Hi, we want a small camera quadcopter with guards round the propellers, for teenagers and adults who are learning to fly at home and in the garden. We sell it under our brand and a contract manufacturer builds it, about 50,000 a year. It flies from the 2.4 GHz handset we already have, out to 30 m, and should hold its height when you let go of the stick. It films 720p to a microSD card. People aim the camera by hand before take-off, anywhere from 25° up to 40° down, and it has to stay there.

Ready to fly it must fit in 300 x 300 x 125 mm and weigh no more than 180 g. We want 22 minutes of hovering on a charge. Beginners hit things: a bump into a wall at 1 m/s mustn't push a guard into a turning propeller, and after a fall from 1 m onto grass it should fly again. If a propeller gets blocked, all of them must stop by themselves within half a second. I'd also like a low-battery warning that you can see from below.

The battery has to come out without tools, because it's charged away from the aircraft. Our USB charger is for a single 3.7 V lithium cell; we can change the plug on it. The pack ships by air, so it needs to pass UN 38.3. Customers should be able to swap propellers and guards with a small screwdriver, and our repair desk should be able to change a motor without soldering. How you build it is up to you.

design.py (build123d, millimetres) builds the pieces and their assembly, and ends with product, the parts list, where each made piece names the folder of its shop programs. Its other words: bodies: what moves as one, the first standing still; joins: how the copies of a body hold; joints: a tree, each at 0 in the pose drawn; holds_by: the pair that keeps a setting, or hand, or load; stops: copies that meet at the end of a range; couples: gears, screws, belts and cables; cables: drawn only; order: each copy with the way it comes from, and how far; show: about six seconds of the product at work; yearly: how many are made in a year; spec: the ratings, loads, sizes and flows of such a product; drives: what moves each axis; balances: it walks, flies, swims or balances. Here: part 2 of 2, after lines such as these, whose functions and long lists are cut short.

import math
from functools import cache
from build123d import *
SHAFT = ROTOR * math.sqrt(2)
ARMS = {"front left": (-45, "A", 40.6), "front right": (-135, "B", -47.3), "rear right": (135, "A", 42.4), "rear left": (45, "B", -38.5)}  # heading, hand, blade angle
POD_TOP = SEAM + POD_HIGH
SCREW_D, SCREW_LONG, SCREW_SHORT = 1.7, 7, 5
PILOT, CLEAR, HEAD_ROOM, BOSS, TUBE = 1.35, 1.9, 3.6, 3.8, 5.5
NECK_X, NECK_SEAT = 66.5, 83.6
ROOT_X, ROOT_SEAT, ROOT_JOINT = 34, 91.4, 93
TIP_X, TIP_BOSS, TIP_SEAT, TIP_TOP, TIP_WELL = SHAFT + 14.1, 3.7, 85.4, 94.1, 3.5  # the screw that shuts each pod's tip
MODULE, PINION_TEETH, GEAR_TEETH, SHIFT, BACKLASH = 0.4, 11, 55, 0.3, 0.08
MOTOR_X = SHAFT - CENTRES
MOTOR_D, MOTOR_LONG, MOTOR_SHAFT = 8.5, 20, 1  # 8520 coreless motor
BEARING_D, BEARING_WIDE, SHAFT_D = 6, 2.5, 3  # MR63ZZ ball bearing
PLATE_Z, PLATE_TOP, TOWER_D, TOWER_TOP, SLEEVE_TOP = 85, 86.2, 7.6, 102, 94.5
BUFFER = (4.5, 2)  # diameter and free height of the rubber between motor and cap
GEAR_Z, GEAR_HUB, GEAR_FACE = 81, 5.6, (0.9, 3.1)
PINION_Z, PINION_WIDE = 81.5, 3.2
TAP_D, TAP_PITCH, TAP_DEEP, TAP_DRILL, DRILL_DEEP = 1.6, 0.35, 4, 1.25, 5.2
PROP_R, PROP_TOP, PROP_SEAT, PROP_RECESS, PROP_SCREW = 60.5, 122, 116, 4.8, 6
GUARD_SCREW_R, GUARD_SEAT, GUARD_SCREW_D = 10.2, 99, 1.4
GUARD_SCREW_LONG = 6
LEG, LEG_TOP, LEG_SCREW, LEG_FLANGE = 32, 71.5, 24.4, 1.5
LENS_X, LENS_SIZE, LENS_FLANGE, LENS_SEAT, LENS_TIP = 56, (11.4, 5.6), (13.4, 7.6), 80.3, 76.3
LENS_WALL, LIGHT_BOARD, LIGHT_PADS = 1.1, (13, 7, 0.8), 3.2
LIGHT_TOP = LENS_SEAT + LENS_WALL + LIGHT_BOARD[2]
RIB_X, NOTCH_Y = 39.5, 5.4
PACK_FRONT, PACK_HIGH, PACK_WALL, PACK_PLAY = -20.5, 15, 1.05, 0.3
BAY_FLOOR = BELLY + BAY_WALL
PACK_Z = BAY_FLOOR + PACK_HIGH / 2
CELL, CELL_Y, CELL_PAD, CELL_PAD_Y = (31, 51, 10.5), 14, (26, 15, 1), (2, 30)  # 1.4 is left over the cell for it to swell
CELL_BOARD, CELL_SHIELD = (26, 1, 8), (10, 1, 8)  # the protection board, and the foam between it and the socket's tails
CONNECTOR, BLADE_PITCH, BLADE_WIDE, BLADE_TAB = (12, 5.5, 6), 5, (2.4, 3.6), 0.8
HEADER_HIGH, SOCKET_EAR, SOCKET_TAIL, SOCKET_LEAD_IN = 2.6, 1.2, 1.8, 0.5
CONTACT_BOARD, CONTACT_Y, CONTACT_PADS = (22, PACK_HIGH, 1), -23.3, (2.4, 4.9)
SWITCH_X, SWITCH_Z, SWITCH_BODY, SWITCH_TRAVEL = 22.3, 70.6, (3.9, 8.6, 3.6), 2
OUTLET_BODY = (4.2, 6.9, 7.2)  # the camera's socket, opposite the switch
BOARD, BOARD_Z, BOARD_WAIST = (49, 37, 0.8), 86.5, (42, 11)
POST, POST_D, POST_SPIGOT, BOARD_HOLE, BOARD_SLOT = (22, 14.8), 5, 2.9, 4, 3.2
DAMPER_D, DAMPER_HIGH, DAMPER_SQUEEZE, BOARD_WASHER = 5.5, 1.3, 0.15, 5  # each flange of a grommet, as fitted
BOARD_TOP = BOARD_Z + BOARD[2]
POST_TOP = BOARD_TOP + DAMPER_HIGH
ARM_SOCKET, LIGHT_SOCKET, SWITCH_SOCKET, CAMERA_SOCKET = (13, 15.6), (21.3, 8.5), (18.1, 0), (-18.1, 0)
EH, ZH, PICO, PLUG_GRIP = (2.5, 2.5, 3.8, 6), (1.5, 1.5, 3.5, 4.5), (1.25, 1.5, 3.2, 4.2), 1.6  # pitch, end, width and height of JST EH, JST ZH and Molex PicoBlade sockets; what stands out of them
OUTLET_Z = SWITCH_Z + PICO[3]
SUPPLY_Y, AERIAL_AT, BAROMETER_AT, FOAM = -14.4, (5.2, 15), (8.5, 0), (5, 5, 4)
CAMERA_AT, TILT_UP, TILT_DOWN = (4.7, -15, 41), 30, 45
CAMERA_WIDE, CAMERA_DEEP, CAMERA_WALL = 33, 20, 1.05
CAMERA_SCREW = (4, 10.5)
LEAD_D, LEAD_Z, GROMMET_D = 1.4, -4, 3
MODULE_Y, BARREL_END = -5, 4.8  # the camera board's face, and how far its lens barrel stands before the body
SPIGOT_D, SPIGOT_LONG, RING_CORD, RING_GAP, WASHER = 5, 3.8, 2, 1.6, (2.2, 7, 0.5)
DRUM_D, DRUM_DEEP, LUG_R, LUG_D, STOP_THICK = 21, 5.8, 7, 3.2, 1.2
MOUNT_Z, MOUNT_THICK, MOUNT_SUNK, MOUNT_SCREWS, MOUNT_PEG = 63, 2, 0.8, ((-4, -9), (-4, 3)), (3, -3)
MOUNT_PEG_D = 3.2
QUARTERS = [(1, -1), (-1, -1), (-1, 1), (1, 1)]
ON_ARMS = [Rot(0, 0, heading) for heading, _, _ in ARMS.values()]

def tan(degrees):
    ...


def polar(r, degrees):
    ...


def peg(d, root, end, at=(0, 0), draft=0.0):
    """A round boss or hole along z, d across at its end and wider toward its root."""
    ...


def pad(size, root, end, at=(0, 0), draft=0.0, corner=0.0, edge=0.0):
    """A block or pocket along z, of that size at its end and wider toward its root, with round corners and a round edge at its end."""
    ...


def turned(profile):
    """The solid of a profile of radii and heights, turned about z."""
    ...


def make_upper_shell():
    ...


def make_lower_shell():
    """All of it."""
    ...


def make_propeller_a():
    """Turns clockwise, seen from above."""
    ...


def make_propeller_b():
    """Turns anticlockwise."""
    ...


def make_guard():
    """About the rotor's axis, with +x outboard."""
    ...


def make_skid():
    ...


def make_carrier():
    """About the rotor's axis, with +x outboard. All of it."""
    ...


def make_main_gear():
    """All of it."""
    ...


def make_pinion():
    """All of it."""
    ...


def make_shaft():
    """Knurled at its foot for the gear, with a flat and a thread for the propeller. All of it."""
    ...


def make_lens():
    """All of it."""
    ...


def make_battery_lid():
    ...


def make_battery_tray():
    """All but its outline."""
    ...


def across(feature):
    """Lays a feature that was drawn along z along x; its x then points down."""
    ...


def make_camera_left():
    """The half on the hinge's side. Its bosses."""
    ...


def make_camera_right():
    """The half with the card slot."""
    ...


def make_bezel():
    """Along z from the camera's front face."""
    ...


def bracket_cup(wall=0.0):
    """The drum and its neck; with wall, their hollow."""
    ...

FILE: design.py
def bracket_holes():
    """For two screws, their bosses and the belly's peg."""
    holes = [*((CLEAR, at) for at in MOUNT_SCREWS), (MOUNT_PEG_D + 0.3, MOUNT_PEG)]
    through = [peg(d, MOUNT_Z + 1, MOUNT_Z - MOUNT_THICK - 0.1, at) for d, at in holes]
    seats = [peg(BOSS + 0.5, MOUNT_Z + 1, MOUNT_Z - MOUNT_SUNK, at) for at in MOUNT_SCREWS]
    return [Pos(-Vector(CAMERA_AT)) * hole for hole in (*through, *seats)]


def make_camera_bracket():
    """About the camera's origin: a drum on the tilt axis, a neck, and a plate under the belly. All of it."""
    cx, cy, cz = CAMERA_AT
    top, inner = MOUNT_Z - cz, -CAMERA_WIDE / 2 - 0.4
    outer, hub, seat = inner - DRUM_DEEP, -CAMERA_WIDE / 2 - RING_GAP, -CAMERA_WIDE / 2 - SPIGOT_LONG
    with BuildPart() as bracket:
        add(bracket_cup())
        add(bracket_cup(1.2), mode=Mode.SUBTRACT)
        add(across(peg(9.8, outer + 1, hub, draft=1)))
        for tilt, s in ((-TILT_UP, -1), (TILT_DOWN, 1)):  # the lug's stops
            add(Rot(tilt, 0, 0) * across(pad((5.6, STOP_THICK), outer + 1, inner - 0.1, (LUG_R - 0.3, s * (LUG_D + STOP_THICK) / 2), 0.6)))
        holes, (peg_x, peg_y) = [(x - cx, y - cy) for x, y in MOUNT_SCREWS], (MOUNT_PEG[0] - cx, MOUNT_PEG[1] - cy)
        end, rear = peg_x + 3.5, holes[1][1] + 3.5
        with BuildPart():
            with BuildSketch(Plane.XY.offset(top)):
                Polygon((outer + 0.4, -5.6), (inner, -5.8), (end, peg_y - 4), (end, peg_y + 3), (holes[1][0] + 2, rear), (inner, rear + 0.4), (outer + 0.4, 5.6), align=None)
            extrude(amount=-3)
            with BuildSketch(Plane.XZ):  # it thins from the neck outward, for draft
                under = lambda x: top - MOUNT_THICK + (x - holes[0][0]) * tan(0.7)
                Polygon((outer, top), (outer, top - MOUNT_THICK), (inner, under(inner)), (end, under(end)), (end, top), align=None)
            extrude(amount=2 * rear, both=True, mode=Mode.INTERSECT)
        add([across(peg(SPIGOT_D + 0.2, hub, outer)), across(peg(WASHER[1] + 0.6, outer, seat, draft=1))], mode=Mode.SUBTRACT)
        add(bracket_holes(), mode=Mode.SUBTRACT)
    return bracket.part


def make_flight_board():
    """All of it."""
    with BuildPart() as board:
        with BuildSketch() as outline:
            Rectangle(*BOARD[:2])
            with GridLocations(BOARD_WAIST[0] + 10, 0, 2, 1):
                Rectangle(10, BOARD_WAIST[1], mode=Mode.SUBTRACT)
            fillet(outline.vertices(), 1)
            with GridLocations(2 * POST[0], 2 * POST[1], 2, 2):
                Circle(BOARD_HOLE / 2, mode=Mode.SUBTRACT)
            with GridLocations(BOARD[0], 2 * POST[1], 2, 2):  # the grommets snap in from the sides
                Rectangle(BOARD[0] - 2 * POST[0], BOARD_SLOT, mode=Mode.SUBTRACT)
        extrude(amount=BOARD[2])
    return board.part


def make_light_board():
    """All of it."""
    with BuildPart() as board:
        with BuildSketch():
            RectangleRounded(*LIGHT_BOARD[:2], 2)
        extrude(amount=LIGHT_BOARD[2])
    return board.part


def make_contact_board():
    """All of it."""
    with BuildPart() as board:
        with BuildSketch():
            RectangleRounded(*CONTACT_BOARD[:2], 0.8)
        extrude(amount=CONTACT_BOARD[2])
    return board.part


def make_foam_pad():
    """Open-cell foam that keeps the rotor wash off the barometer."""
    with BuildPart() as foam:
        with BuildSketch():
            RectangleRounded(*FOAM[:2], 1)
        extrude(amount=FOAM[2])
    return foam.part




def make_screw(d, long, head, high, point):
    """A pan head with a cross recess, bearing on z = 0."""
    with BuildPart() as screw:
        add(turned([(0, -long), (0.09 * d if point > 0.5 else 0.38 * d, -long), (d / 2, point - long), (d / 2, 0), (head / 2, 0), (head / 2, high), (0, high)]))
        fillet(screw.edges().sort_by(Axis.Z)[-1], 0.5 * high)
        with PolarLocations(0, 2, 45, 180):
            add(pad((0.55 * head, 0.14 * head), high, 0.4 * high), mode=Mode.SUBTRACT)
    return screw.part


def make_tapping_screw(d, long):
    return make_screw(d, long, round(1.9 * d, 1), round(0.82 * d, 2), 0.8 * d)


def make_washer_screw(d, long, washer):
    """A screw for plastics with a washer formed on its head."""
    with BuildPart() as screw:
        add([make_tapping_screw(d, long), peg(washer, 0, 0.4)])
    return screw.part


def make_damper():
    """A grommet at its free height, about the board's underside."""
    bore, neck, rim, flange, thick = POST_SPIGOT / 2 + 0.05, BOARD_HOLE / 2, DAMPER_D / 2, DAMPER_HIGH + DAMPER_SQUEEZE, BOARD[2]
    return turned([(bore, -flange), (rim, -flange), (rim, 0), (neck, 0), (neck, thick), (rim, thick), (rim, thick + flange), (bore, thick + flange)])


def make_ring(bore, d, high):
    with BuildPart() as ring:
        with BuildSketch():
            Circle(d / 2)
            Circle(bore / 2, mode=Mode.SUBTRACT)
        extrude(amount=high)
    return ring.part


def make_outer_ring():
    r, w = BEARING_D / 2, BEARING_WIDE
    return turned([(2.05, 0.2), (2.5, 0.2), (2.5, 0), (r, 0), (r, w), (2.5, w), (2.5, w - 0.2), (2.05, w - 0.2)])


def make_motor_can():
    """Its front face on z = 0, the shaft downward."""
    r, bore = MOTOR_D / 2, MOTOR_SHAFT / 2 + 0.02
    return turned([(bore, -0.6), (1.6, -0.6), (1.6, 0), (r - 0.3, 0), (r, 0.3), (r, MOTOR_LONG - 1.8), (r - 0.3, MOTOR_LONG - 1.8), (r - 0.3, MOTOR_LONG), (0, MOTOR_LONG), (0, 17), (bore, 17)])


def make_motor_rotor():
    """Its plain, ground shaft."""
    with BuildPart() as rotor:
        add(peg(MOTOR_SHAFT, PINION_Z - PLATE_TOP - 0.2, 16.9))
    return rotor.part


def make_cell():
    """The pouch, with its protection board across the front end."""
    with BuildPart() as cell:
        Box(*CELL)
        fillet(cell.edges().filter_by(Axis.Y), 2.5)
        with Locations((0, -CELL[1] / 2, 0)):
            Box(*CELL_BOARD)
    return cell.part


def blade_places():
    """The blades are of unlike width, so that neither plug goes on the wrong way round."""
    return [((s * BLADE_PITCH / 2, 0), wide) for s, wide in zip((1, -1), BLADE_WIDE)]


def make_blade_header():
    with BuildPart() as header:
        add(pad((CONNECTOR[0], CONNECTOR[2]), 0, HEADER_HIGH))
        for at, wide in blade_places():
            add(pad((BLADE_TAB, wide), 0, 7, at, edge=0.3))
    return header.part


def make_blade_socket():
    """Its slots have a lead-in, and room for the battery's play; its ears lie behind the case's wall."""
    wide, deep, high = CONNECTOR
    with BuildPart() as socket:
        add([pad((wide, high), 0, deep), pad((wide + 2 * SOCKET_EAR, high), PACK_WALL + 0.15, PACK_WALL + 0.15 + SOCKET_EAR)])
        for at, blade in blade_places():
            slot = (BLADE_TAB, blade + 2 * PACK_PLAY + 0.1)
            add([pad(slot, 0, deep - 0.7, at), pad(slot, 0, SOCKET_LEAD_IN, at, 45)], mode=Mode.SUBTRACT)
            add(pad((BLADE_TAB, 2), deep, deep + SOCKET_TAIL, at))
    return socket.part


def make_blade_plug():
    """On the supply leads; its contacts grip the blades."""
    wide, deep, high = CONNECTOR
    with BuildPart() as plug:
        add(pad((wide, high), 0, deep, corner=1))
        for at, blade in blade_places():
            slot = (BLADE_TAB - 0.03, blade - 0.03)
            add([pad(slot, 0, deep - 0.7, at), pad(slot, 0, SOCKET_LEAD_IN, at, 45)], mode=Mode.SUBTRACT)
            add(pad((BLADE_TAB, 2), deep, deep + SOCKET_TAIL, at))
    return plug.part


def make_plug(kind, poles, grip=0.03):
    """Keyed by a rib on one side, and held by its friction lock."""
    pitch, end, wide, high = kind
    long = (poles - 1) * pitch + 2 * end
    with BuildPart() as plug:
        add([pad((long - 1, wide - 1 + grip), 1.2, high), pad((long, wide), high, high + PLUG_GRIP), pad((1, 1), 2, high, (0, wide / 2 - 0.5))])
    return plug.part


def make_socket(kind, poles):
    pitch, end, wide, high = kind
    with BuildPart() as socket:
        add(pad(((poles - 1) * pitch + 2 * end, wide), 0, high))
        add(make_plug(kind, poles, 0), mode=Mode.SUBTRACT)
    return socket.part


def make_belly_socket():
    """The kind that is crimped on a lead; its housing is wider than the plug."""
    wide, long, high = OUTLET_BODY
    with BuildPart() as socket:
        add(pad((long, wide), PICO[3] - high, PICO[3], corner=0.3))
        add(make_plug(PICO, 3, 0), mode=Mode.SUBTRACT)
    return socket.part


def make_slider():
    with BuildPart() as slider:
        add([pad((1.5, 1.5), 0.5, -4), pad((2.4, 4), 0.5, 2.5)])
    return slider.part


def make_switch_body():
    with BuildPart() as body:
        add(pad(SWITCH_BODY[:2], 0, SWITCH_BODY[2]))
        add([pad((1.6, 1.7 + SWITCH_TRAVEL), 0, 0.5), pad((2.5, 4 + SWITCH_TRAVEL), 0.5, 2.55)], mode=Mode.SUBTRACT)
        add([pad((0.3, 0.6), SWITCH_BODY[2], SWITCH_BODY[2] + 2.5, (0, y)) for y in (-2.5, 0, 2.5)])
    return body.part


def make_camera_module():
    """Board, lens and card holder, about the camera's origin."""
    front = CAMERA_DEEP / 2 + BARREL_END
    with BuildPart() as module:
        with Locations((0, MODULE_Y + 0.5, 0)):
            Box(CAMERA_WIDE - 2 * CAMERA_WALL - 0.2, 1, 22)
        with Locations((7.9, MODULE_Y + 1.9, 0)):
            Box(14.5, 1.8, 14)
        with Locations((0, MODULE_Y + 2, LEAD_Z)):
            Box(5, 2, 3)
        add([Rot(90, 0, 0) * part for part in (pad((9, 9), -MODULE_Y, 9), peg(7, 9, front), peg(2.8, front, front + 0.8))])
    return module.part


def make_aerial():
    """A quarter wave at 2.45 GHz."""
    with BuildPart() as aerial:
        with BuildLine() as path:
            FilletPolyline((0, 0, 0), (0, 0, 13), (0, -19, 13), radius=3)
        with BuildSketch():
            Circle(0.4)
        sweep(path=path.line)
    return aerial.part


def make_grommet():
    """Along z, from the inside of the camera's wall; it grips the lead."""
    bore, neck, rim = LEAD_D / 2 - 0.05, GROMMET_D / 2, GROMMET_D / 2 + 0.8
    return turned([(bore, -0.6), (rim, -0.6), (rim, 0), (neck, 0), (neck, CAMERA_WALL), (rim, CAMERA_WALL), (rim, CAMERA_WALL + 0.6), (bore, CAMERA_WALL + 0.6)])


def make_friction_ring():
    with BuildPart() as ring:
        Torus((SPIGOT_D + RING_CORD) / 2, RING_CORD / 2)
    return ring.part


if __name__ == "__main__":
    on_rotors = [arm * Pos(SHAFT, 0) for arm in ON_ARMS]
    on_motors = [arm * Pos(MOTOR_X, 0) for arm in ON_ARMS]
    on_blades = [Pos(*polar(SHAFT, heading)) * Rot(0, 0, blade) for heading, _, blade in ARMS.values()]
    on_bearings = [rotor * Pos(0, 0, z) for rotor in on_rotors for z in (PLATE_Z, TOWER_TOP - BEARING_WIDE)]
    on_posts = [Pos(sx * POST[0], sy * POST[1]) for sx, sy in QUARTERS]
    on_sockets = [Pos(sx * ARM_SOCKET[0], sy * ARM_SOCKET[1], BOARD_TOP) * Rot(0, 0, 90 - 90 * sy) for sx, sy in QUARTERS]
    on_light_sockets = [Pos(sx * LIGHT_SOCKET[0], sy * LIGHT_SOCKET[1], BOARD_TOP) * Rot(0, 0, 90 - 90 * sy) for sx, sy in QUARTERS]
    at_supply = Pos(0, SUPPLY_Y, BOARD_TOP) * Rot(0, 0, 180)
    at_switch_socket, at_camera_socket = Pos(*SWITCH_SOCKET, BOARD_TOP) * Rot(0, 0, 90), Pos(*CAMERA_SOCKET, BOARD_TOP) * Rot(0, 0, -90)
    at_outlet = Pos(-SWITCH_X, 0, OUTLET_Z) * Rot(180, 0, 90)
    at_contacts = Pos(0, CONTACT_Y, PACK_Z) * Rot(-90, 0, 180)
    at_cell = Pos(0, CELL_Y, BAY_FLOOR + PACK_WALL + CELL_PAD[2] + CELL[2] / 2)
    camera = Pos(*CAMERA_AT) * Rot(-TILT_UP, 0, 0)
    hinge = camera * Pos(-CAMERA_WIDE / 2, 0, 0) * Rot(0, -90, 0)
    upward = Rot(180, 0, 0)
    propeller_a, propeller_b, guard, skid, carrier = make_propeller_a(), make_propeller_b(), make_guard(), make_skid(), make_carrier()
    gear, pinion, shaft, lens, light_board = make_main_gear(), make_pinion(), make_shaft(), make_lens(), make_light_board()
    can, rotor, outer_ring, inner_ring = make_motor_can(), make_motor_rotor(), make_outer_ring(), make_ring(SHAFT_D, 4, BEARING_WIDE)
    damper, arm_socket, arm_plug = make_damper(), make_socket(EH, 2), make_plug(EH, 2)
    light_socket, light_plug, header = make_socket(PICO, 2), make_plug(PICO, 2), make_blade_header()
    board_screw, cell_pad = make_washer_screw(GUARD_SCREW_D, SCREW_SHORT, BOARD_WASHER), pad(CELL_PAD[:2], 0, CELL_PAD[2])
    screw, short_screw, guard_screw = make_tapping_screw(SCREW_D, SCREW_LONG), make_tapping_screw(SCREW_D, SCREW_SHORT), make_tapping_screw(GUARD_SCREW_D, GUARD_SCREW_LONG)
    buffer = peg(BUFFER[0], 0, BUFFER[1])
    propeller_screw = make_screw(TAP_D, PROP_SCREW, 3.2, 1.3, 0.2)
    assembly = Compound(children=[
        Pos() * make_lower_shell(),  # Lower shell-1
        Pos() * make_upper_shell(),  # Upper shell-1
        *[place * propeller_a for place in on_blades[0::2]],  # Propeller A
        *[place * propeller_b for place in on_blades[1::2]],  # Propeller B
        *[place * Pos(0, 0, PROP_SEAT) * propeller_screw for place in on_blades],  # Propeller screw, thread lock
        *[place * Pos(0, 0, GEAR_Z) * shaft for place in on_blades],  # Propeller shaft
        *[place * Pos(0, 0, GEAR_Z) * gear for place in on_rotors],  # Main gear
        *[place * carrier for place in on_rotors],  # Motor carrier
        *[place * outer_ring for place in on_bearings],  # Bearing outer ring
        *[place * inner_ring for place in on_bearings],  # Bearing inner ring
        *[place * Pos(0, 0, PLATE_TOP) * can for place in on_motors[0::2]],  # Motor can A
        *[place * Pos(0, 0, PLATE_TOP) * can for place in on_motors[1::2]],  # Motor can B
        *[place * Pos(0, 0, PLATE_TOP) * rotor for place in on_motors[0::2]],  # Motor rotor A
        *[place * Pos(0, 0, PLATE_TOP) * rotor for place in on_motors[1::2]],  # Motor rotor B
        *[place * Pos(0, 0, PINION_Z) * pinion for place in on_motors],  # Pinion
        *[place * Pos(0, 0, PLATE_TOP + MOTOR_LONG) * buffer for place in on_motors],  # Motor buffer
        *[place * guard for place in on_rotors],  # Guard
        *[place * Pos(GUARD_SCREW_R, 0, GUARD_SEAT) * guard_screw for place in on_rotors],  # Guard screw
        *[Rot(0, 0, turn) * skid for turn in (0, 180)],  # Skid
        *[Pos(sx * LEG_SCREW, sy * LEG, LEG_TOP - LEG_FLANGE) * upward * short_screw for sx, sy in QUARTERS],  # Skid screw
        *[arm * Pos(LENS_X, 0, LENS_SEAT) * lens for arm in ON_ARMS],  # Light lens
        *[arm * Pos(LENS_X, 0, LIGHT_TOP) * upward * light_board for arm in ON_ARMS],  # Light board
        *[arm * Pos(x, 0, z) * upward * screw for x, z in ((NECK_X, NECK_SEAT), (ROOT_X, ROOT_SEAT), (TIP_X, TIP_SEAT)) for arm in ON_ARMS],  # Shell screw
        Pos(0, 0, BOARD_Z) * make_flight_board(),  # Flight board-1
        *[place * Pos(0, 0, BOARD_Z) * damper for place in on_posts],  # Board damper
        *[place * Pos(0, 0, POST_TOP) * board_screw for place in on_posts],  # Board screw
        *[place * arm_socket for place in on_sockets],  # Arm socket
        *[place * arm_plug for place in on_sockets],  # Arm plug
        *[place * light_socket for place in on_light_sockets],  # Light socket
        *[place * light_plug for place in on_light_sockets],  # Light plug
        at_supply * header,  # Supply header-1
        at_supply * Pos(0, 0, HEADER_HIGH) * make_blade_plug(),  # Supply plug-1
        at_switch_socket * make_socket(ZH, 2),  # Switch socket-1
        at_switch_socket * make_plug(ZH, 2),  # Switch plug-1
        at_camera_socket * make_socket(PICO, 3),  # Camera socket-1
        at_camera_socket * make_plug(PICO, 3),  # Camera plug-1
        at_outlet * make_belly_socket(),  # Belly socket-1
        at_outlet * make_plug(PICO, 3),  # Camera plug-2
        Pos(*BAROMETER_AT, BOARD_TOP) * make_foam_pad(),  # Barometer pad-1
        Pos(*AERIAL_AT, BOARD_TOP) * make_aerial(),  # Aerial-1
        Pos(SWITCH_X, 0, SWITCH_Z) * make_switch_body(),  # Power switch-1
        Pos(SWITCH_X, -SWITCH_TRAVEL / 2, SWITCH_Z) * make_slider(),  # Switch slider-1
        at_contacts * Pos(0, 0, -CONTACT_BOARD[2]) * make_contact_board(),  # Contact board-1
        at_contacts * header,  # Battery header-1
        at_contacts * Pos(0, 0, PACK_FRONT - CONTACT_Y) * make_blade_socket(),  # Battery socket-1
        Pos(0, 0, PACK_Z) * make_battery_tray(),  # Battery tray-1
        Pos(0, 0, PACK_Z) * make_battery_lid(),  # Battery lid-1
        *[Pos(0, y, BAY_FLOOR + PACK_WALL) * cell_pad for y in CELL_PAD_Y],  # Cell pad
        at_cell * make_cell(),  # Battery cell-1
        at_cell * Pos(0, -(CELL[1] + CELL_BOARD[1] + CELL_SHIELD[1]) / 2, 0) * Box(*CELL_SHIELD),  # Cell shield-1
        Pos(*CAMERA_AT) * make_camera_bracket(),  # Camera bracket-1
        *[Pos(*at, MOUNT_Z - MOUNT_THICK) * upward * short_screw for at in MOUNT_SCREWS],  # Bracket screw
        camera * make_camera_left(),  # Camera left half-1
        camera * make_camera_right(),  # Camera right half-1
        camera * Pos(0, -CAMERA_DEEP / 2, 0) * Rot(90, 0, 0) * make_bezel(),  # Lens bezel-1
        camera * make_camera_module(),  # Camera module-1
        camera * Pos(0, CAMERA_DEEP / 2 - CAMERA_WALL, LEAD_Z) * Rot(-90, 0, 0) * make_grommet(),  # Lead grommet-1
        *[camera * Pos(2.4, CAMERA_SCREW[0], s * CAMERA_SCREW[1]) * Rot(0, 90, 0) * screw for s in (1, -1)],  # Camera screw
        hinge * Pos(0, 0, RING_GAP / 2) * make_friction_ring(),  # Friction ring-1
        hinge * Pos(0, 0, SPIGOT_LONG) * make_ring(*WASHER),  # Hinge washer-1
        hinge * Pos(0, 0, SPIGOT_LONG + WASHER[2]) * screw,  # Hinge screw-1
    ])


def on_arm(heading, point):
    """A point or direction of an arm, in the product's frame."""
    return [round(v, 2) for v in Vector(point).rotate(Axis.Z, heading)]


def on_camera(point, origin=CAMERA_AT):
    return [round(v, 2) for v in Vector(origin) + Vector(point).rotate(Axis.X, -TILT_UP)]


def arm_leads(heading, hand, quarter):
    """Two 24 AWG leads from the motor and two 30 AWG leads from the light, each pair through a notch of the rib to a plug of its own."""
    (sx, sy), leads = quarter, []
    side = sx * sy
    for lane, motor_colour, light_colour in zip((0.6, -0.6), {"A": ("red", "blue"), "B": ("white", "black")}[hand], ("yellow", "green")):
        y, near = side * NOTCH_Y + 1.5 * lane, math.copysign(0.5, lane)
        motor = [
            ((MOTOR_X - 3.9, lane, PLATE_TOP + MOTOR_LONG - 0.9), (-1, 0, -0.25)),
            ((MOTOR_X - 6.8, lane, 101.4), (0, 0, -1)),
            ((MOTOR_X - 6.8, lane, POD_TOP - 1), (0, 0, -1)),
            ((NECK_X - 0.5, 3.6 * side + lane, 90), (-1, 0, -0.2)),
            ((RIB_X + 0.5, y, 87.2), (-1, 0, 0)), ((ROOT_X - 1, y, 90.5), (-0.7, 0, 0.7)), ((ROOT_X - 7, 0.8 * y, 99), (-0.8, -0.03 * y, 0.5)),
        ]
        y, x = -side * NOTCH_Y + 1.5 * lane, LENS_X - 2 * near * LIGHT_PADS
        light = [
            ((x, 0, LIGHT_TOP), (0, 0, 1)), ((x - 5.5, -3.6 * side + lane, 87.2), (-1, -0.2 * side, 0)),
            ((RIB_X + 0.5, y, 87.2), (-1, 0, 0)), ((ROOT_X - 1, y, 90.5), (-0.7, 0, 0.7)), ((ROOT_X - 7, y - 1.5 * side, 96.5), (-0.8, -0.3 * side, 0.4)),
        ]
        for d, colour, way, kind, at in ((1.1, motor_colour, motor, EH, ARM_SOCKET), (0.7, light_colour, light, PICO, LIGHT_SOCKET)):
            plug = [sx * at[0] - sy * near * kind[0], sy * at[1], BOARD_TOP + kind[3] + PLUG_GRIP]
            through = [["frame", on_arm(heading, point), on_arm(heading, along)] for point, along in way]
            leads.append({"d": d, "finish": f"{colour} plastic", "through": [*through, ["frame", plug, DOWN]]})
    return leads


def strut_lead(colour, start, end, kind):
    """A lead from the switch or the camera's socket, up its strut and over into a plug on the board."""
    top = BOARD_TOP + kind[3] + PLUG_GRIP
    return {"d": 0.7, "finish": f"{colour} plastic", "through": [
        ["frame", start, UP],
        ["frame", [start[0], end[1], top], UP],
        ["frame", [(start[0] + end[0]) / 2, end[1], top + abs(start[0] - end[0]) / 2], LEFT if start[0] > 0 else RIGHT],
        ["frame", [*end, top], DOWN]]}


def four(name):
    return [f"{name}-{k}" for k in (1, 2, 3, 4)]


def drive_steps(k):
    """One rotor drive, built aside."""
    return {"group": f"drive {k}", "steps": [
        {"put": [f"Motor carrier-{k}"]},
        {"put": [f"Bearing outer ring-{2 * k - 1}", f"Bearing inner ring-{2 * k - 1}"], "from": DOWN, "travel": 5},
        {"group": f"spindle {k}", "steps": [{"put": [f"Propeller shaft-{k}"]}, {"put": [f"Main gear-{k}"], "from": DOWN, "travel": 8}]},
        {"put": [f"@spindle {k}"], "from": DOWN, "travel": 40},  # a tube down the open tower backs the inner ring
        {"put": [f"Bearing outer ring-{2 * k}", f"Bearing inner ring-{2 * k}"], "from": UP, "travel": 16},  # the punch bears on both rings, the anvil on the carrier and the shaft's foot
        {"group": f"motor {k}", "steps": [{"put": [CANS[k - 1], ARMATURES[k - 1]]}, {"put": [f"Pinion-{k}"], "from": DOWN, "travel": 8}]},
        {"put": [f"@motor {k}"], "from": UP, "travel": 25},
        {"put": [f"Motor buffer-{k}"], "from": UP, "travel": 5},
    ]}


def made(name, material, finish):
    return {name: {"folder": name.lower().replace(" ", "_"), "material": material, "finish": finish}}


def bought(name, what, finish, material, grams):
    return {name: {"bought": what, "finish": finish, "material": material, "grams": grams}}


UP, DOWN, LEFT, RIGHT, BACK = [0, 0, 1], [0, 0, -1], [-1, 0, 0], [1, 0, 0], [0, 1, 0]
ROTORS = list(enumerate(ARMS, 1))
PROPELLERS, CANS, ARMATURES = ([f"{name} {hand}-{n}" for n in (1, 2) for hand in "AB"] for name in ("Propeller", "Motor can", "Motor rotor"))
PROPELLER_SCREW = "Propeller screw, thread lock"
SPIN = {name: DOWN if hand == "A" else UP for name, (_, hand, _) in ARMS.items()}
MOTORS = {hand: f"coreless brushed DC motor 8520, 8.5 x 20, 3.7 V 1.75 A 48000 rpm, {kind}" for hand, kind in (("A", "clockwise, red and blue leads"), ("B", "anticlockwise, white and black leads"))}
BEARING = f"ball bearing MR63ZZ {SHAFT_D} x {BEARING_D} x {BEARING_WIDE}"
BLADE_HEADER = "polarised blade header, 2 poles, 15 A"

ON_BOARD = [*four("Arm socket"), *four("Light socket"), "Supply header-1", "Switch socket-1", "Camera socket-1", "Aerial-1"]
SWITCH = "slide switch SS-12D00, 0.5 A"
SUPPLY_TOP, CONTACT_LEAD_Y = BOARD_TOP + HEADER_HIGH + CONNECTOR[1] + SOCKET_TAIL, CONTACT_Y + 0.9

product = {
    "name": "Camera quadcopter with propeller guards",
    "yearly": 50000,
    "balances": True,
    "pieces": {
        **made("Upper shell", "ABS", "#9ccfd0 plastic"),
        **made("Lower shell", "ABS", "black plastic"),
        **made("Propeller A", "PP", "black plastic"),
        **made("Propeller B", "PP", "black plastic"),
        **made("Guard", "PP", "black plastic"),
        **made("Skid", "PP", "black plastic"),
        **made("Motor carrier", "PA6-GF30", "black plastic"),
        **made("Main gear", "acetal (POM)", "white plastic"),
        **made("Pinion", "PA6", "white plastic"),
        **made("Propeller shaft", "aluminium 6061-T6", "aluminium"),
        **made("Light lens", "PC", "clear"),
        **made("Light board", "FR4", "white plastic"),
        **made("Flight board", "FR4", "green plastic"),
        **made("Contact board", "FR4", "green plastic"),
        **made("Barometer pad", "foam", "black foam"),
        **made("Battery tray", "ABS", "black plastic"),
        **made("Battery lid", "ABS", "black plastic"),
        **made("Camera bracket", "ABS", "black plastic"),
        **made("Camera left half", "ABS", "black plastic"),
        **made("Camera right half", "ABS", "black plastic"),
        **made("Lens bezel", "ABS", "black plastic"),
        **bought("Motor can A", MOTORS["A"], "steel", "steel", 4.85),
        **bought("Motor can B", MOTORS["B"], "steel", "steel", 4.85),
        **bought("Motor rotor A", MOTORS["A"], "steel", "steel", 0.14),
        **bought("Motor rotor B", MOTORS["B"], "steel", "steel", 0.14),
        **bought("Bearing outer ring", BEARING, "steel", "steel", 0.19),
        **bought("Bearing inner ring", BEARING, "steel", "steel", 0.08),
        **bought("Battery cell", "lithium polymer battery 3.7 V 1.6 Ah 15C with protection board and thermistor", "aluminium", "aluminium", 29),
        **bought("Cell pad", "double-sided foam tape 26 x 15 x 1", "black foam", "foam", 0.04),
        **bought("Cell shield", "self-adhesive foam tape 10 x 8 x 1", "black foam", "foam", 0.01),
        **bought("Battery socket", "polarised blade socket with lead-in and ears, 2 poles, 15 A", "black plastic", "PA6", 0.6),
        **bought("Battery header", BLADE_HEADER, "black plastic", "PA6", 0.4),
        **bought("Supply plug", "polarised blade plug for leads, 2 poles, 15 A", "black plastic", "PA6", 0.6),
        **bought("Supply header", BLADE_HEADER, "black plastic", "PA6", 0.4),
        **bought("Camera module", "camera module 720p with lens and microSD holder, 3.7 V 0.6 W", "black plastic", "FR4", 2.8),
        **bought("Power switch", SWITCH, "steel", "steel", 0.25),
        **bought("Switch slider", SWITCH, "black plastic", "PA6", 0.05),
        **bought("Arm socket", "JST EH socket B2B-EH-A, 2 poles, 3 A", "white plastic", "PA6", 0.15),
        **bought("Arm plug", "JST EH plug EHR-2, 2 poles, 3 A", "white plastic", "PA6", 0.14),
        **bought("Light socket", "Molex PicoBlade socket 53047-0210, 2 poles, 1 A", "white plastic", "PA6", 0.05),
        **bought("Light plug", "Molex PicoBlade plug 51021-0200, 2 poles, 1 A", "white plastic", "PA6", 0.04),
        **bought("Switch socket", "JST ZH socket B2B-ZR, 2 poles, 1 A", "white plastic", "PA6", 0.07),
        **bought("Switch plug", "JST ZH plug ZHR-2, 2 poles, 1 A", "white plastic", "PA6", 0.05),
        **bought("Camera socket", "Molex PicoBlade socket 53047-0310, 3 poles, 1 A", "white plastic", "PA6", 0.07),
        **bought("Camera plug", "Molex PicoBlade plug 51021-0300, 3 poles, 1 A", "white plastic", "PA6", 0.05),
        **bought("Belly socket", "Molex PicoBlade receptacle 51047-0300, 3 poles, 1 A", "white plastic", "PA6", 0.1),
        **bought("Motor buffer", "self-adhesive rubber bumper 4.5 x 2, 40 Shore A", "black rubber", "rubber", 0.04),
        **bought("Lead grommet", "rubber grommet, hole 3, bore 1.3", "black rubber", "rubber", 0.03),
        **bought("Friction ring", f"silicone O-ring {SPIGOT_D} x {RING_CORD}, 40 Shore A", "black rubber", "silicone", 0.08),
        **bought("Aerial", "wire antenna 2.4 GHz, 31 long", "grey plastic", "copper", 0.05),
        **bought("Board damper", "silicone damping grommet, bore 3, hole 4, 5.5 x 3.7, 40 Shore A", "grey rubber", "silicone", 0.06),
        **bought("Hinge washer", "large washer 2.2 x 7 x 0.5", "blackened steel", "steel", 0.14),
        PROPELLER_SCREW: {"bought": f"ISO7045 M{TAP_D}x{PROP_SCREW}"},  # with a nylon patch; the shaft's flat takes the torque
        "Board screw": {"bought": f"washer-head screw for plastics PWA {GUARD_SCREW_D} x {SCREW_SHORT}, washer {BOARD_WASHER}", "finish": "zinc steel", "material": "steel", "grams": 0.14,
                        "threads": [{"male": True, "d": GUARD_SCREW_D, "pitch": -0.45, "from": [0, 0, 0], "to": [0, 0, -SCREW_SHORT]}]},
        "Guard screw": {"bought": f"TAPPING {GUARD_SCREW_D}x{GUARD_SCREW_LONG}", "finish": "blackened steel"},
        **{name: {"bought": f"TAPPING {SCREW_D}x{SCREW_SHORT}"} for name in ("Bracket screw", "Skid screw")},
        **{name: {"bought": f"TAPPING {SCREW_D}x{SCREW_LONG}"} for name in ("Shell screw", "Camera screw", "Hinge screw")},
    },
    "bodies": {
        "frame": ["Lower shell-1"],
        **{f"{name} rotor": [PROPELLERS[k - 1], f"{PROPELLER_SCREW}-{k}", f"Propeller shaft-{k}", f"Main gear-{k}", f"Bearing inner ring-{2 * k - 1}", f"Bearing inner ring-{2 * k}"] for k, name in ROTORS},
        **{f"{name} motor": [ARMATURES[k - 1], f"Pinion-{k}"] for k, name in ROTORS},
        "camera": ["Camera left half-1", "Camera right half-1", "Lens bezel-1", "Camera module-1", "Lead grommet-1", "Camera screw-1", "Camera screw-2", "Friction ring-1", "Hinge washer-1", "Hinge screw-1"],
        "slider": ["Switch slider-1"],
    },
    "joins": [
        *([f"{a}-{k}", f"{b}-{k}", how] for k, _ in ROTORS for a, b, how in (
            ("Main gear", "Propeller shaft", "press"), ("Light board", "Light lens", "glue"), ("Arm plug", "Arm socket", "press"), ("Light plug", "Light socket", "press"))),
        *(join for k, _ in ROTORS for join in ([f"Pinion-{k}", ARMATURES[k - 1], "press"], [CANS[k - 1], f"Motor carrier-{k}", "press"], [f"Motor buffer-{k}", CANS[k - 1], "glue"])),
        *([f"Bearing outer ring-{n}", f"Motor carrier-{(n + 1) // 2}", "press"] for n in range(1, 9)),
        *([f"Bearing inner ring-{n}", f"Propeller shaft-{(n + 1) // 2}", "press"] for n in range(1, 9)),  # a push fit by hand, between the hubs of gear and propeller
        *([lens, "Lower shell-1", "glue"] for lens in four("Light lens")),
        *([part, "Flight board-1", "solder"] for part in ON_BOARD),
        ["Supply plug-1", "Supply header-1", "press"],
        ["Switch plug-1", "Switch socket-1", "press"],
        ["Camera plug-1", "Camera socket-1", "press"],
        ["Camera plug-2", "Belly socket-1", "press"],  # every plug is held by its friction lock and contacts
        ["Barometer pad-1", "Flight board-1", "glue"],
        ["Battery header-1", "Contact board-1", "solder"],
        *([f"Cell pad-{n}", part, "glue"] for n in (1, 2) for part in ("Battery tray-1", "Battery cell-1")),
        ["Cell shield-1", "Battery cell-1", "glue"],
        ["Battery lid-1", "Battery tray-1", "weld"],  # ultrasonic, on the tray's bead
        ["Battery tray-1", "Lower shell-1", "snap"],  # a detent, which lets go at a pull of 5 to 11 N
    ],
    "joints": [
        *({"name": f"{name} rotor", "type": "hinge", "on": "frame", "moves": f"{name} rotor", "at": on_arm(ARMS[name][0], (SHAFT, 0, TOWER_TOP - 1)), "axis": SPIN[name]} for name in ARMS),
        *({"name": f"{name} motor", "type": "hinge", "on": "frame", "moves": f"{name} motor", "at": on_arm(ARMS[name][0], (MOTOR_X, 0, PLATE_TOP + 5)), "axis": SPIN[name]} for name in ARMS),
        {"name": "camera tilt", "type": "hinge", "on": "frame", "moves": "camera", "at": on_camera((-CAMERA_WIDE / 2 - 2, 0, 0)), "axis": RIGHT, "range": [0, TILT_UP + TILT_DOWN], "holds_by": ["Friction ring-1", "Camera bracket-1"]},
        {"name": "power switch", "type": "slide", "on": "frame", "moves": "slider", "at": [SWITCH_X, 0, SWITCH_Z + 1.5], "axis": BACK, "range": [0, SWITCH_TRAVEL], "holds_by": ["Switch slider-1", "Power switch-1"]},
    ],
    "stops": [
        *({"joint": "camera tilt", "at": end, "between": ["Camera left half-1", "Camera bracket-1"]} for end in (0, TILT_UP + TILT_DOWN)),
        *({"joint": "power switch", "at": end, "between": ["Switch slider-1", "Power switch-1"]} for end in (0, SWITCH_TRAVEL)),
    ],
    "couples": [{"follows": f"{name} motor", "drive": f"{name} rotor", "ratio": -GEAR_TEETH / PINION_TEETH, "between": [f"Pinion-{k}", f"Main gear-{k}"]} for k, name in ROTORS],
    # The motor has 0.72 mN m/A, 0.48 ohm and 0.15 A idle. Through 5 : 1 at 88% it gives the rated torque at 1.73 A and the peak at 2.7 A.
    # With 35 milliohms in the supply and 75 in each arm, full throttle gives 7,500 rpm and 2.4 N of lift in all on a full cell (4.2 V, 2 A a motor),
    # 6,750 rpm and 1.95 N at 3.7 V, and 6,450 rpm and 1.8 N at 3.5 V, where the lights warn. Hover, at 1.6 N, takes 3.9 mN m at 6,100 rpm.
    "drives": [{"joint": f"{name} rotor", "by": [CANS[k - 1], ARMATURES[k - 1]], "rated": 0.005, "peak": 0.008, "speed": 45000, "brake": False} for k, name in ROTORS],
    # VBAT, 3.7 V, 7 to 8 A at full throttle and 11 A peak: cell, protection board, two leads, blade connector (15 A), contact board, two 20 AWG leads, blade connector J1 (15 A).
    # VSW, 3.7 V, 0.3 A: VBAT through the power switch (J6, the only JST ZH plug, so that no other lead fits it); it feeds the regulator, the four lights and the camera (J7, belly socket).
    # +3V0, 3 V, 41 mA: regulator U5; it feeds the controller U1, the inertial sensor U2, the barometer U3, the radio U4 and the current amplifiers U6 to U9.
    # Motors, 1.75 A each and 2.7 A peak: VBAT and the low-side transistors Q1 to Q4 (5 A, 20 A in a pulse), on the arm plugs J2 to J5 (3 A).
    # Each motor returns through a 10 milliohm shunt, whose amplifier gives 0.5 V an ampere. U1 samples that in the middle of each pulse:
    # it holds the current under 2.7 A, and cuts all four motors if one stays there for 0.2 s (a blocked rotor).
    # Lights, 12 mA each: VSW and the transistor Q5, on the light plugs J9 to J12. There is no brake or encoder.
    # Stop: the handset's key cuts Q1 to Q4 by radio; with the switch off, their gate resistors hold them off.
    # The cell's protection board is the fuse against a short. The battery is charged outside the aircraft, through its own socket.
    "cables": [
        *(lead for (heading, hand, _), quarter in zip(ARMS.values(), QUARTERS) for lead in arm_leads(heading, hand, quarter)),
        *({"d": 1.6, "finish": f"{colour} rubber", "through": [
            ["frame", [s * CONTACT_PADS[0], CONTACT_LEAD_Y, PACK_Z + CONTACT_PADS[1]], UP],
            ["frame", [s * CONTACT_PADS[0], CONTACT_LEAD_Y - 1.4, SUPPLY_TOP - 1], UP],
            ["frame", [s * CONTACT_PADS[0], (CONTACT_LEAD_Y - 1.4 + SUPPLY_Y) / 2, SUPPLY_TOP + 4.5], BACK],
            ["frame", [s * BLADE_PITCH / 2, SUPPLY_Y, SUPPLY_TOP], DOWN]]} for s, colour in ((1, "red"), (-1, "black"))),
        *({"d": 1.6, "finish": f"{colour} rubber", "through": [  # across the case, from the socket's tails to the ends of the protection board
            ["frame", [s * (BLADE_PITCH + BLADE_TAB) / 2, PACK_FRONT + CONNECTOR[1] + 1, PACK_Z], [s, 0, 0.3]],
            ["frame", [s * 7.5, PACK_FRONT + CONNECTOR[1] + 1.4, PACK_Z + 1.2], [s, 0.1, 0]],
            ["frame", [s * 12.5, CELL_Y - CELL[1] / 2 - 1.3, PACK_Z - 2.5], [0.4 * s, 0, -1]]]} for s, colour in ((1, "red"), (-1, "black"))),
        *(strut_lead("red", [SWITCH_X, y, SWITCH_Z + SWITCH_BODY[2] + 2.5], [SWITCH_SOCKET[0], s * ZH[0] / 2], ZH) for s, y in ((1, 2.5), (-1, 0))),
        *(strut_lead(colour, [-SWITCH_X, k * PICO[0], SWITCH_Z + OUTLET_BODY[2]], [CAMERA_SOCKET[0], k * PICO[0]], PICO) for k, colour in ((1, "red"), (0, "black"), (-1, "yellow"))),
        {"d": LEAD_D, "finish": "black plastic", "through": [
            ["frame", [-SWITCH_X, 0, SWITCH_Z - PLUG_GRIP], DOWN],
            ["frame", [-10, 14, 40], [0.7, 0.2, -0.7]],
            *(["camera", on_camera((0, y, LEAD_Z)), on_camera((0, -1, 0), (0, 0, 0))] for y in (CAMERA_DEEP / 2 + 2, MODULE_Y + 3))]},
    ],
    "order": [
        {"put": ["Lower shell-1"]},
        {"put": four("Light lens"), "from": UP, "travel": 20},
        {"put": four("Light board"), "from": UP, "travel": 20},
        {"put": ["Power switch-1", "Switch slider-1"], "from": UP, "travel": 30},
        {"put": ["Belly socket-1"], "from": UP, "travel": 30},
        *(step for k, _ in ROTORS for step in (drive_steps(k), {"put": [f"@drive {k}"], "from": UP, "travel": 20})),
        {"group": "electronics", "steps": [
            {"put": ["Flight board-1"]},
            {"put": ON_BOARD, "from": UP, "travel": 10},
            {"put": ["Barometer pad-1"], "from": UP, "travel": 6},
            *({"put": [f"Board damper-{k}"], "from": [sx, 0, 0], "travel": 8} for k, (sx, _) in enumerate(QUARTERS, 1)),
        ]},
        {"group": "contacts", "steps": [{"put": ["Contact board-1"]}, {"put": ["Battery header-1"], "from": BACK, "travel": 10}]},
        {"put": ["@contacts"], "from": UP, "travel": 30},  # with its leads and their plug
        {"put": ["@electronics"], "from": UP, "travel": 20},
        {"put": four("Board screw"), "from": UP, "travel": 20},  # tight on the posts' spigots, which sets the grommets' squeeze
        {"put": [*four("Arm plug"), *four("Light plug"), "Supply plug-1", "Switch plug-1", "Camera plug-1"], "from": UP, "travel": 10},
        {"put": ["Upper shell-1"], "from": UP, "travel": 35},
        {"put": [f"Shell screw-{n}" for n in range(1, 13)], "from": DOWN, "travel": 35},
        {"put": ["Camera bracket-1"], "from": DOWN, "travel": 10},
        {"put": ["Bracket screw-1", "Bracket screw-2"], "from": DOWN, "travel": 10},
        {"group": "camera", "steps": [
            {"group": "optics", "steps": [{"put": ["Camera module-1"]}, {"put": ["Lens bezel-1"], "from": on_camera((0, -1, 0), (0, 0, 0)), "travel": 15}]},
            {"put": ["@optics"]},
            {"put": ["Camera left half-1"], "from": LEFT, "travel": 20},
            {"put": ["Lead grommet-1"], "from": RIGHT, "travel": 8},
            {"put": ["Camera right half-1"], "from": RIGHT, "travel": 20},
            {"put": ["Camera screw-1", "Camera screw-2"], "from": RIGHT, "travel": 25},
            {"put": ["Friction ring-1"], "from": LEFT, "travel": 8},
        ]},
        {"put": ["@camera"], "from": RIGHT, "travel": 40},
        {"put": ["Hinge washer-1"], "from": LEFT, "travel": 8},
        {"put": ["Hinge screw-1"], "from": LEFT, "travel": 12},
        {"put": ["Camera plug-2"], "from": DOWN, "travel": 8},
        {"put": four("Guard"), "from": UP, "travel": 35},
        {"put": four("Guard screw"), "from": UP, "travel": 10},
        {"put": PROPELLERS, "from": UP, "travel": 20},
        {"put": four(PROPELLER_SCREW), "from": UP, "travel": 12},
        {"put": ["Skid-1", "Skid-2"], "from": DOWN, "travel": 10},
        {"put": four("Skid screw"), "from": DOWN, "travel": 10},
        {"group": "battery", "steps": [
            {"put": ["Battery tray-1"]},
            {"put": ["Cell pad-1", "Cell pad-2"], "from": UP, "travel": 10},
            {"group": "cell", "steps": [{"put": ["Battery cell-1"]}, {"put": ["Cell shield-1"], "from": [0, -1, 0], "travel": 5}]},
            {"put": ["@cell"], "from": UP, "travel": 15},
            {"put": ["Battery socket-1"], "from": UP, "travel": 15},
            {"put": ["Battery lid-1"], "from": UP, "travel": 12},
        ]},
        {"put": ["@battery"], "from": BACK, "travel": 70},
    ],
    "show": [
        {"move": {"power switch": SWITCH_TRAVEL}, "seconds": 0.4},
        {"light": True, "seconds": 0.4},
        {"move": {f"{name} rotor": 720 for name in ARMS}, "seconds": 1.4},
        {"move": {**{f"{name} rotor": 2880 for name in ARMS}, "camera tilt": 60}, "seconds": 2, "steady": True},
        {"move": {**{f"{name} rotor": 5040 for name in ARMS}, "camera tilt": TILT_UP}, "seconds": 2, "steady": True},
    ],
    "spec": {"size": [270, 270, 122], "grams": 163, "volts": 3.7, "watts": 21, "run_hours": 0.28, "rpm": 7500},
}
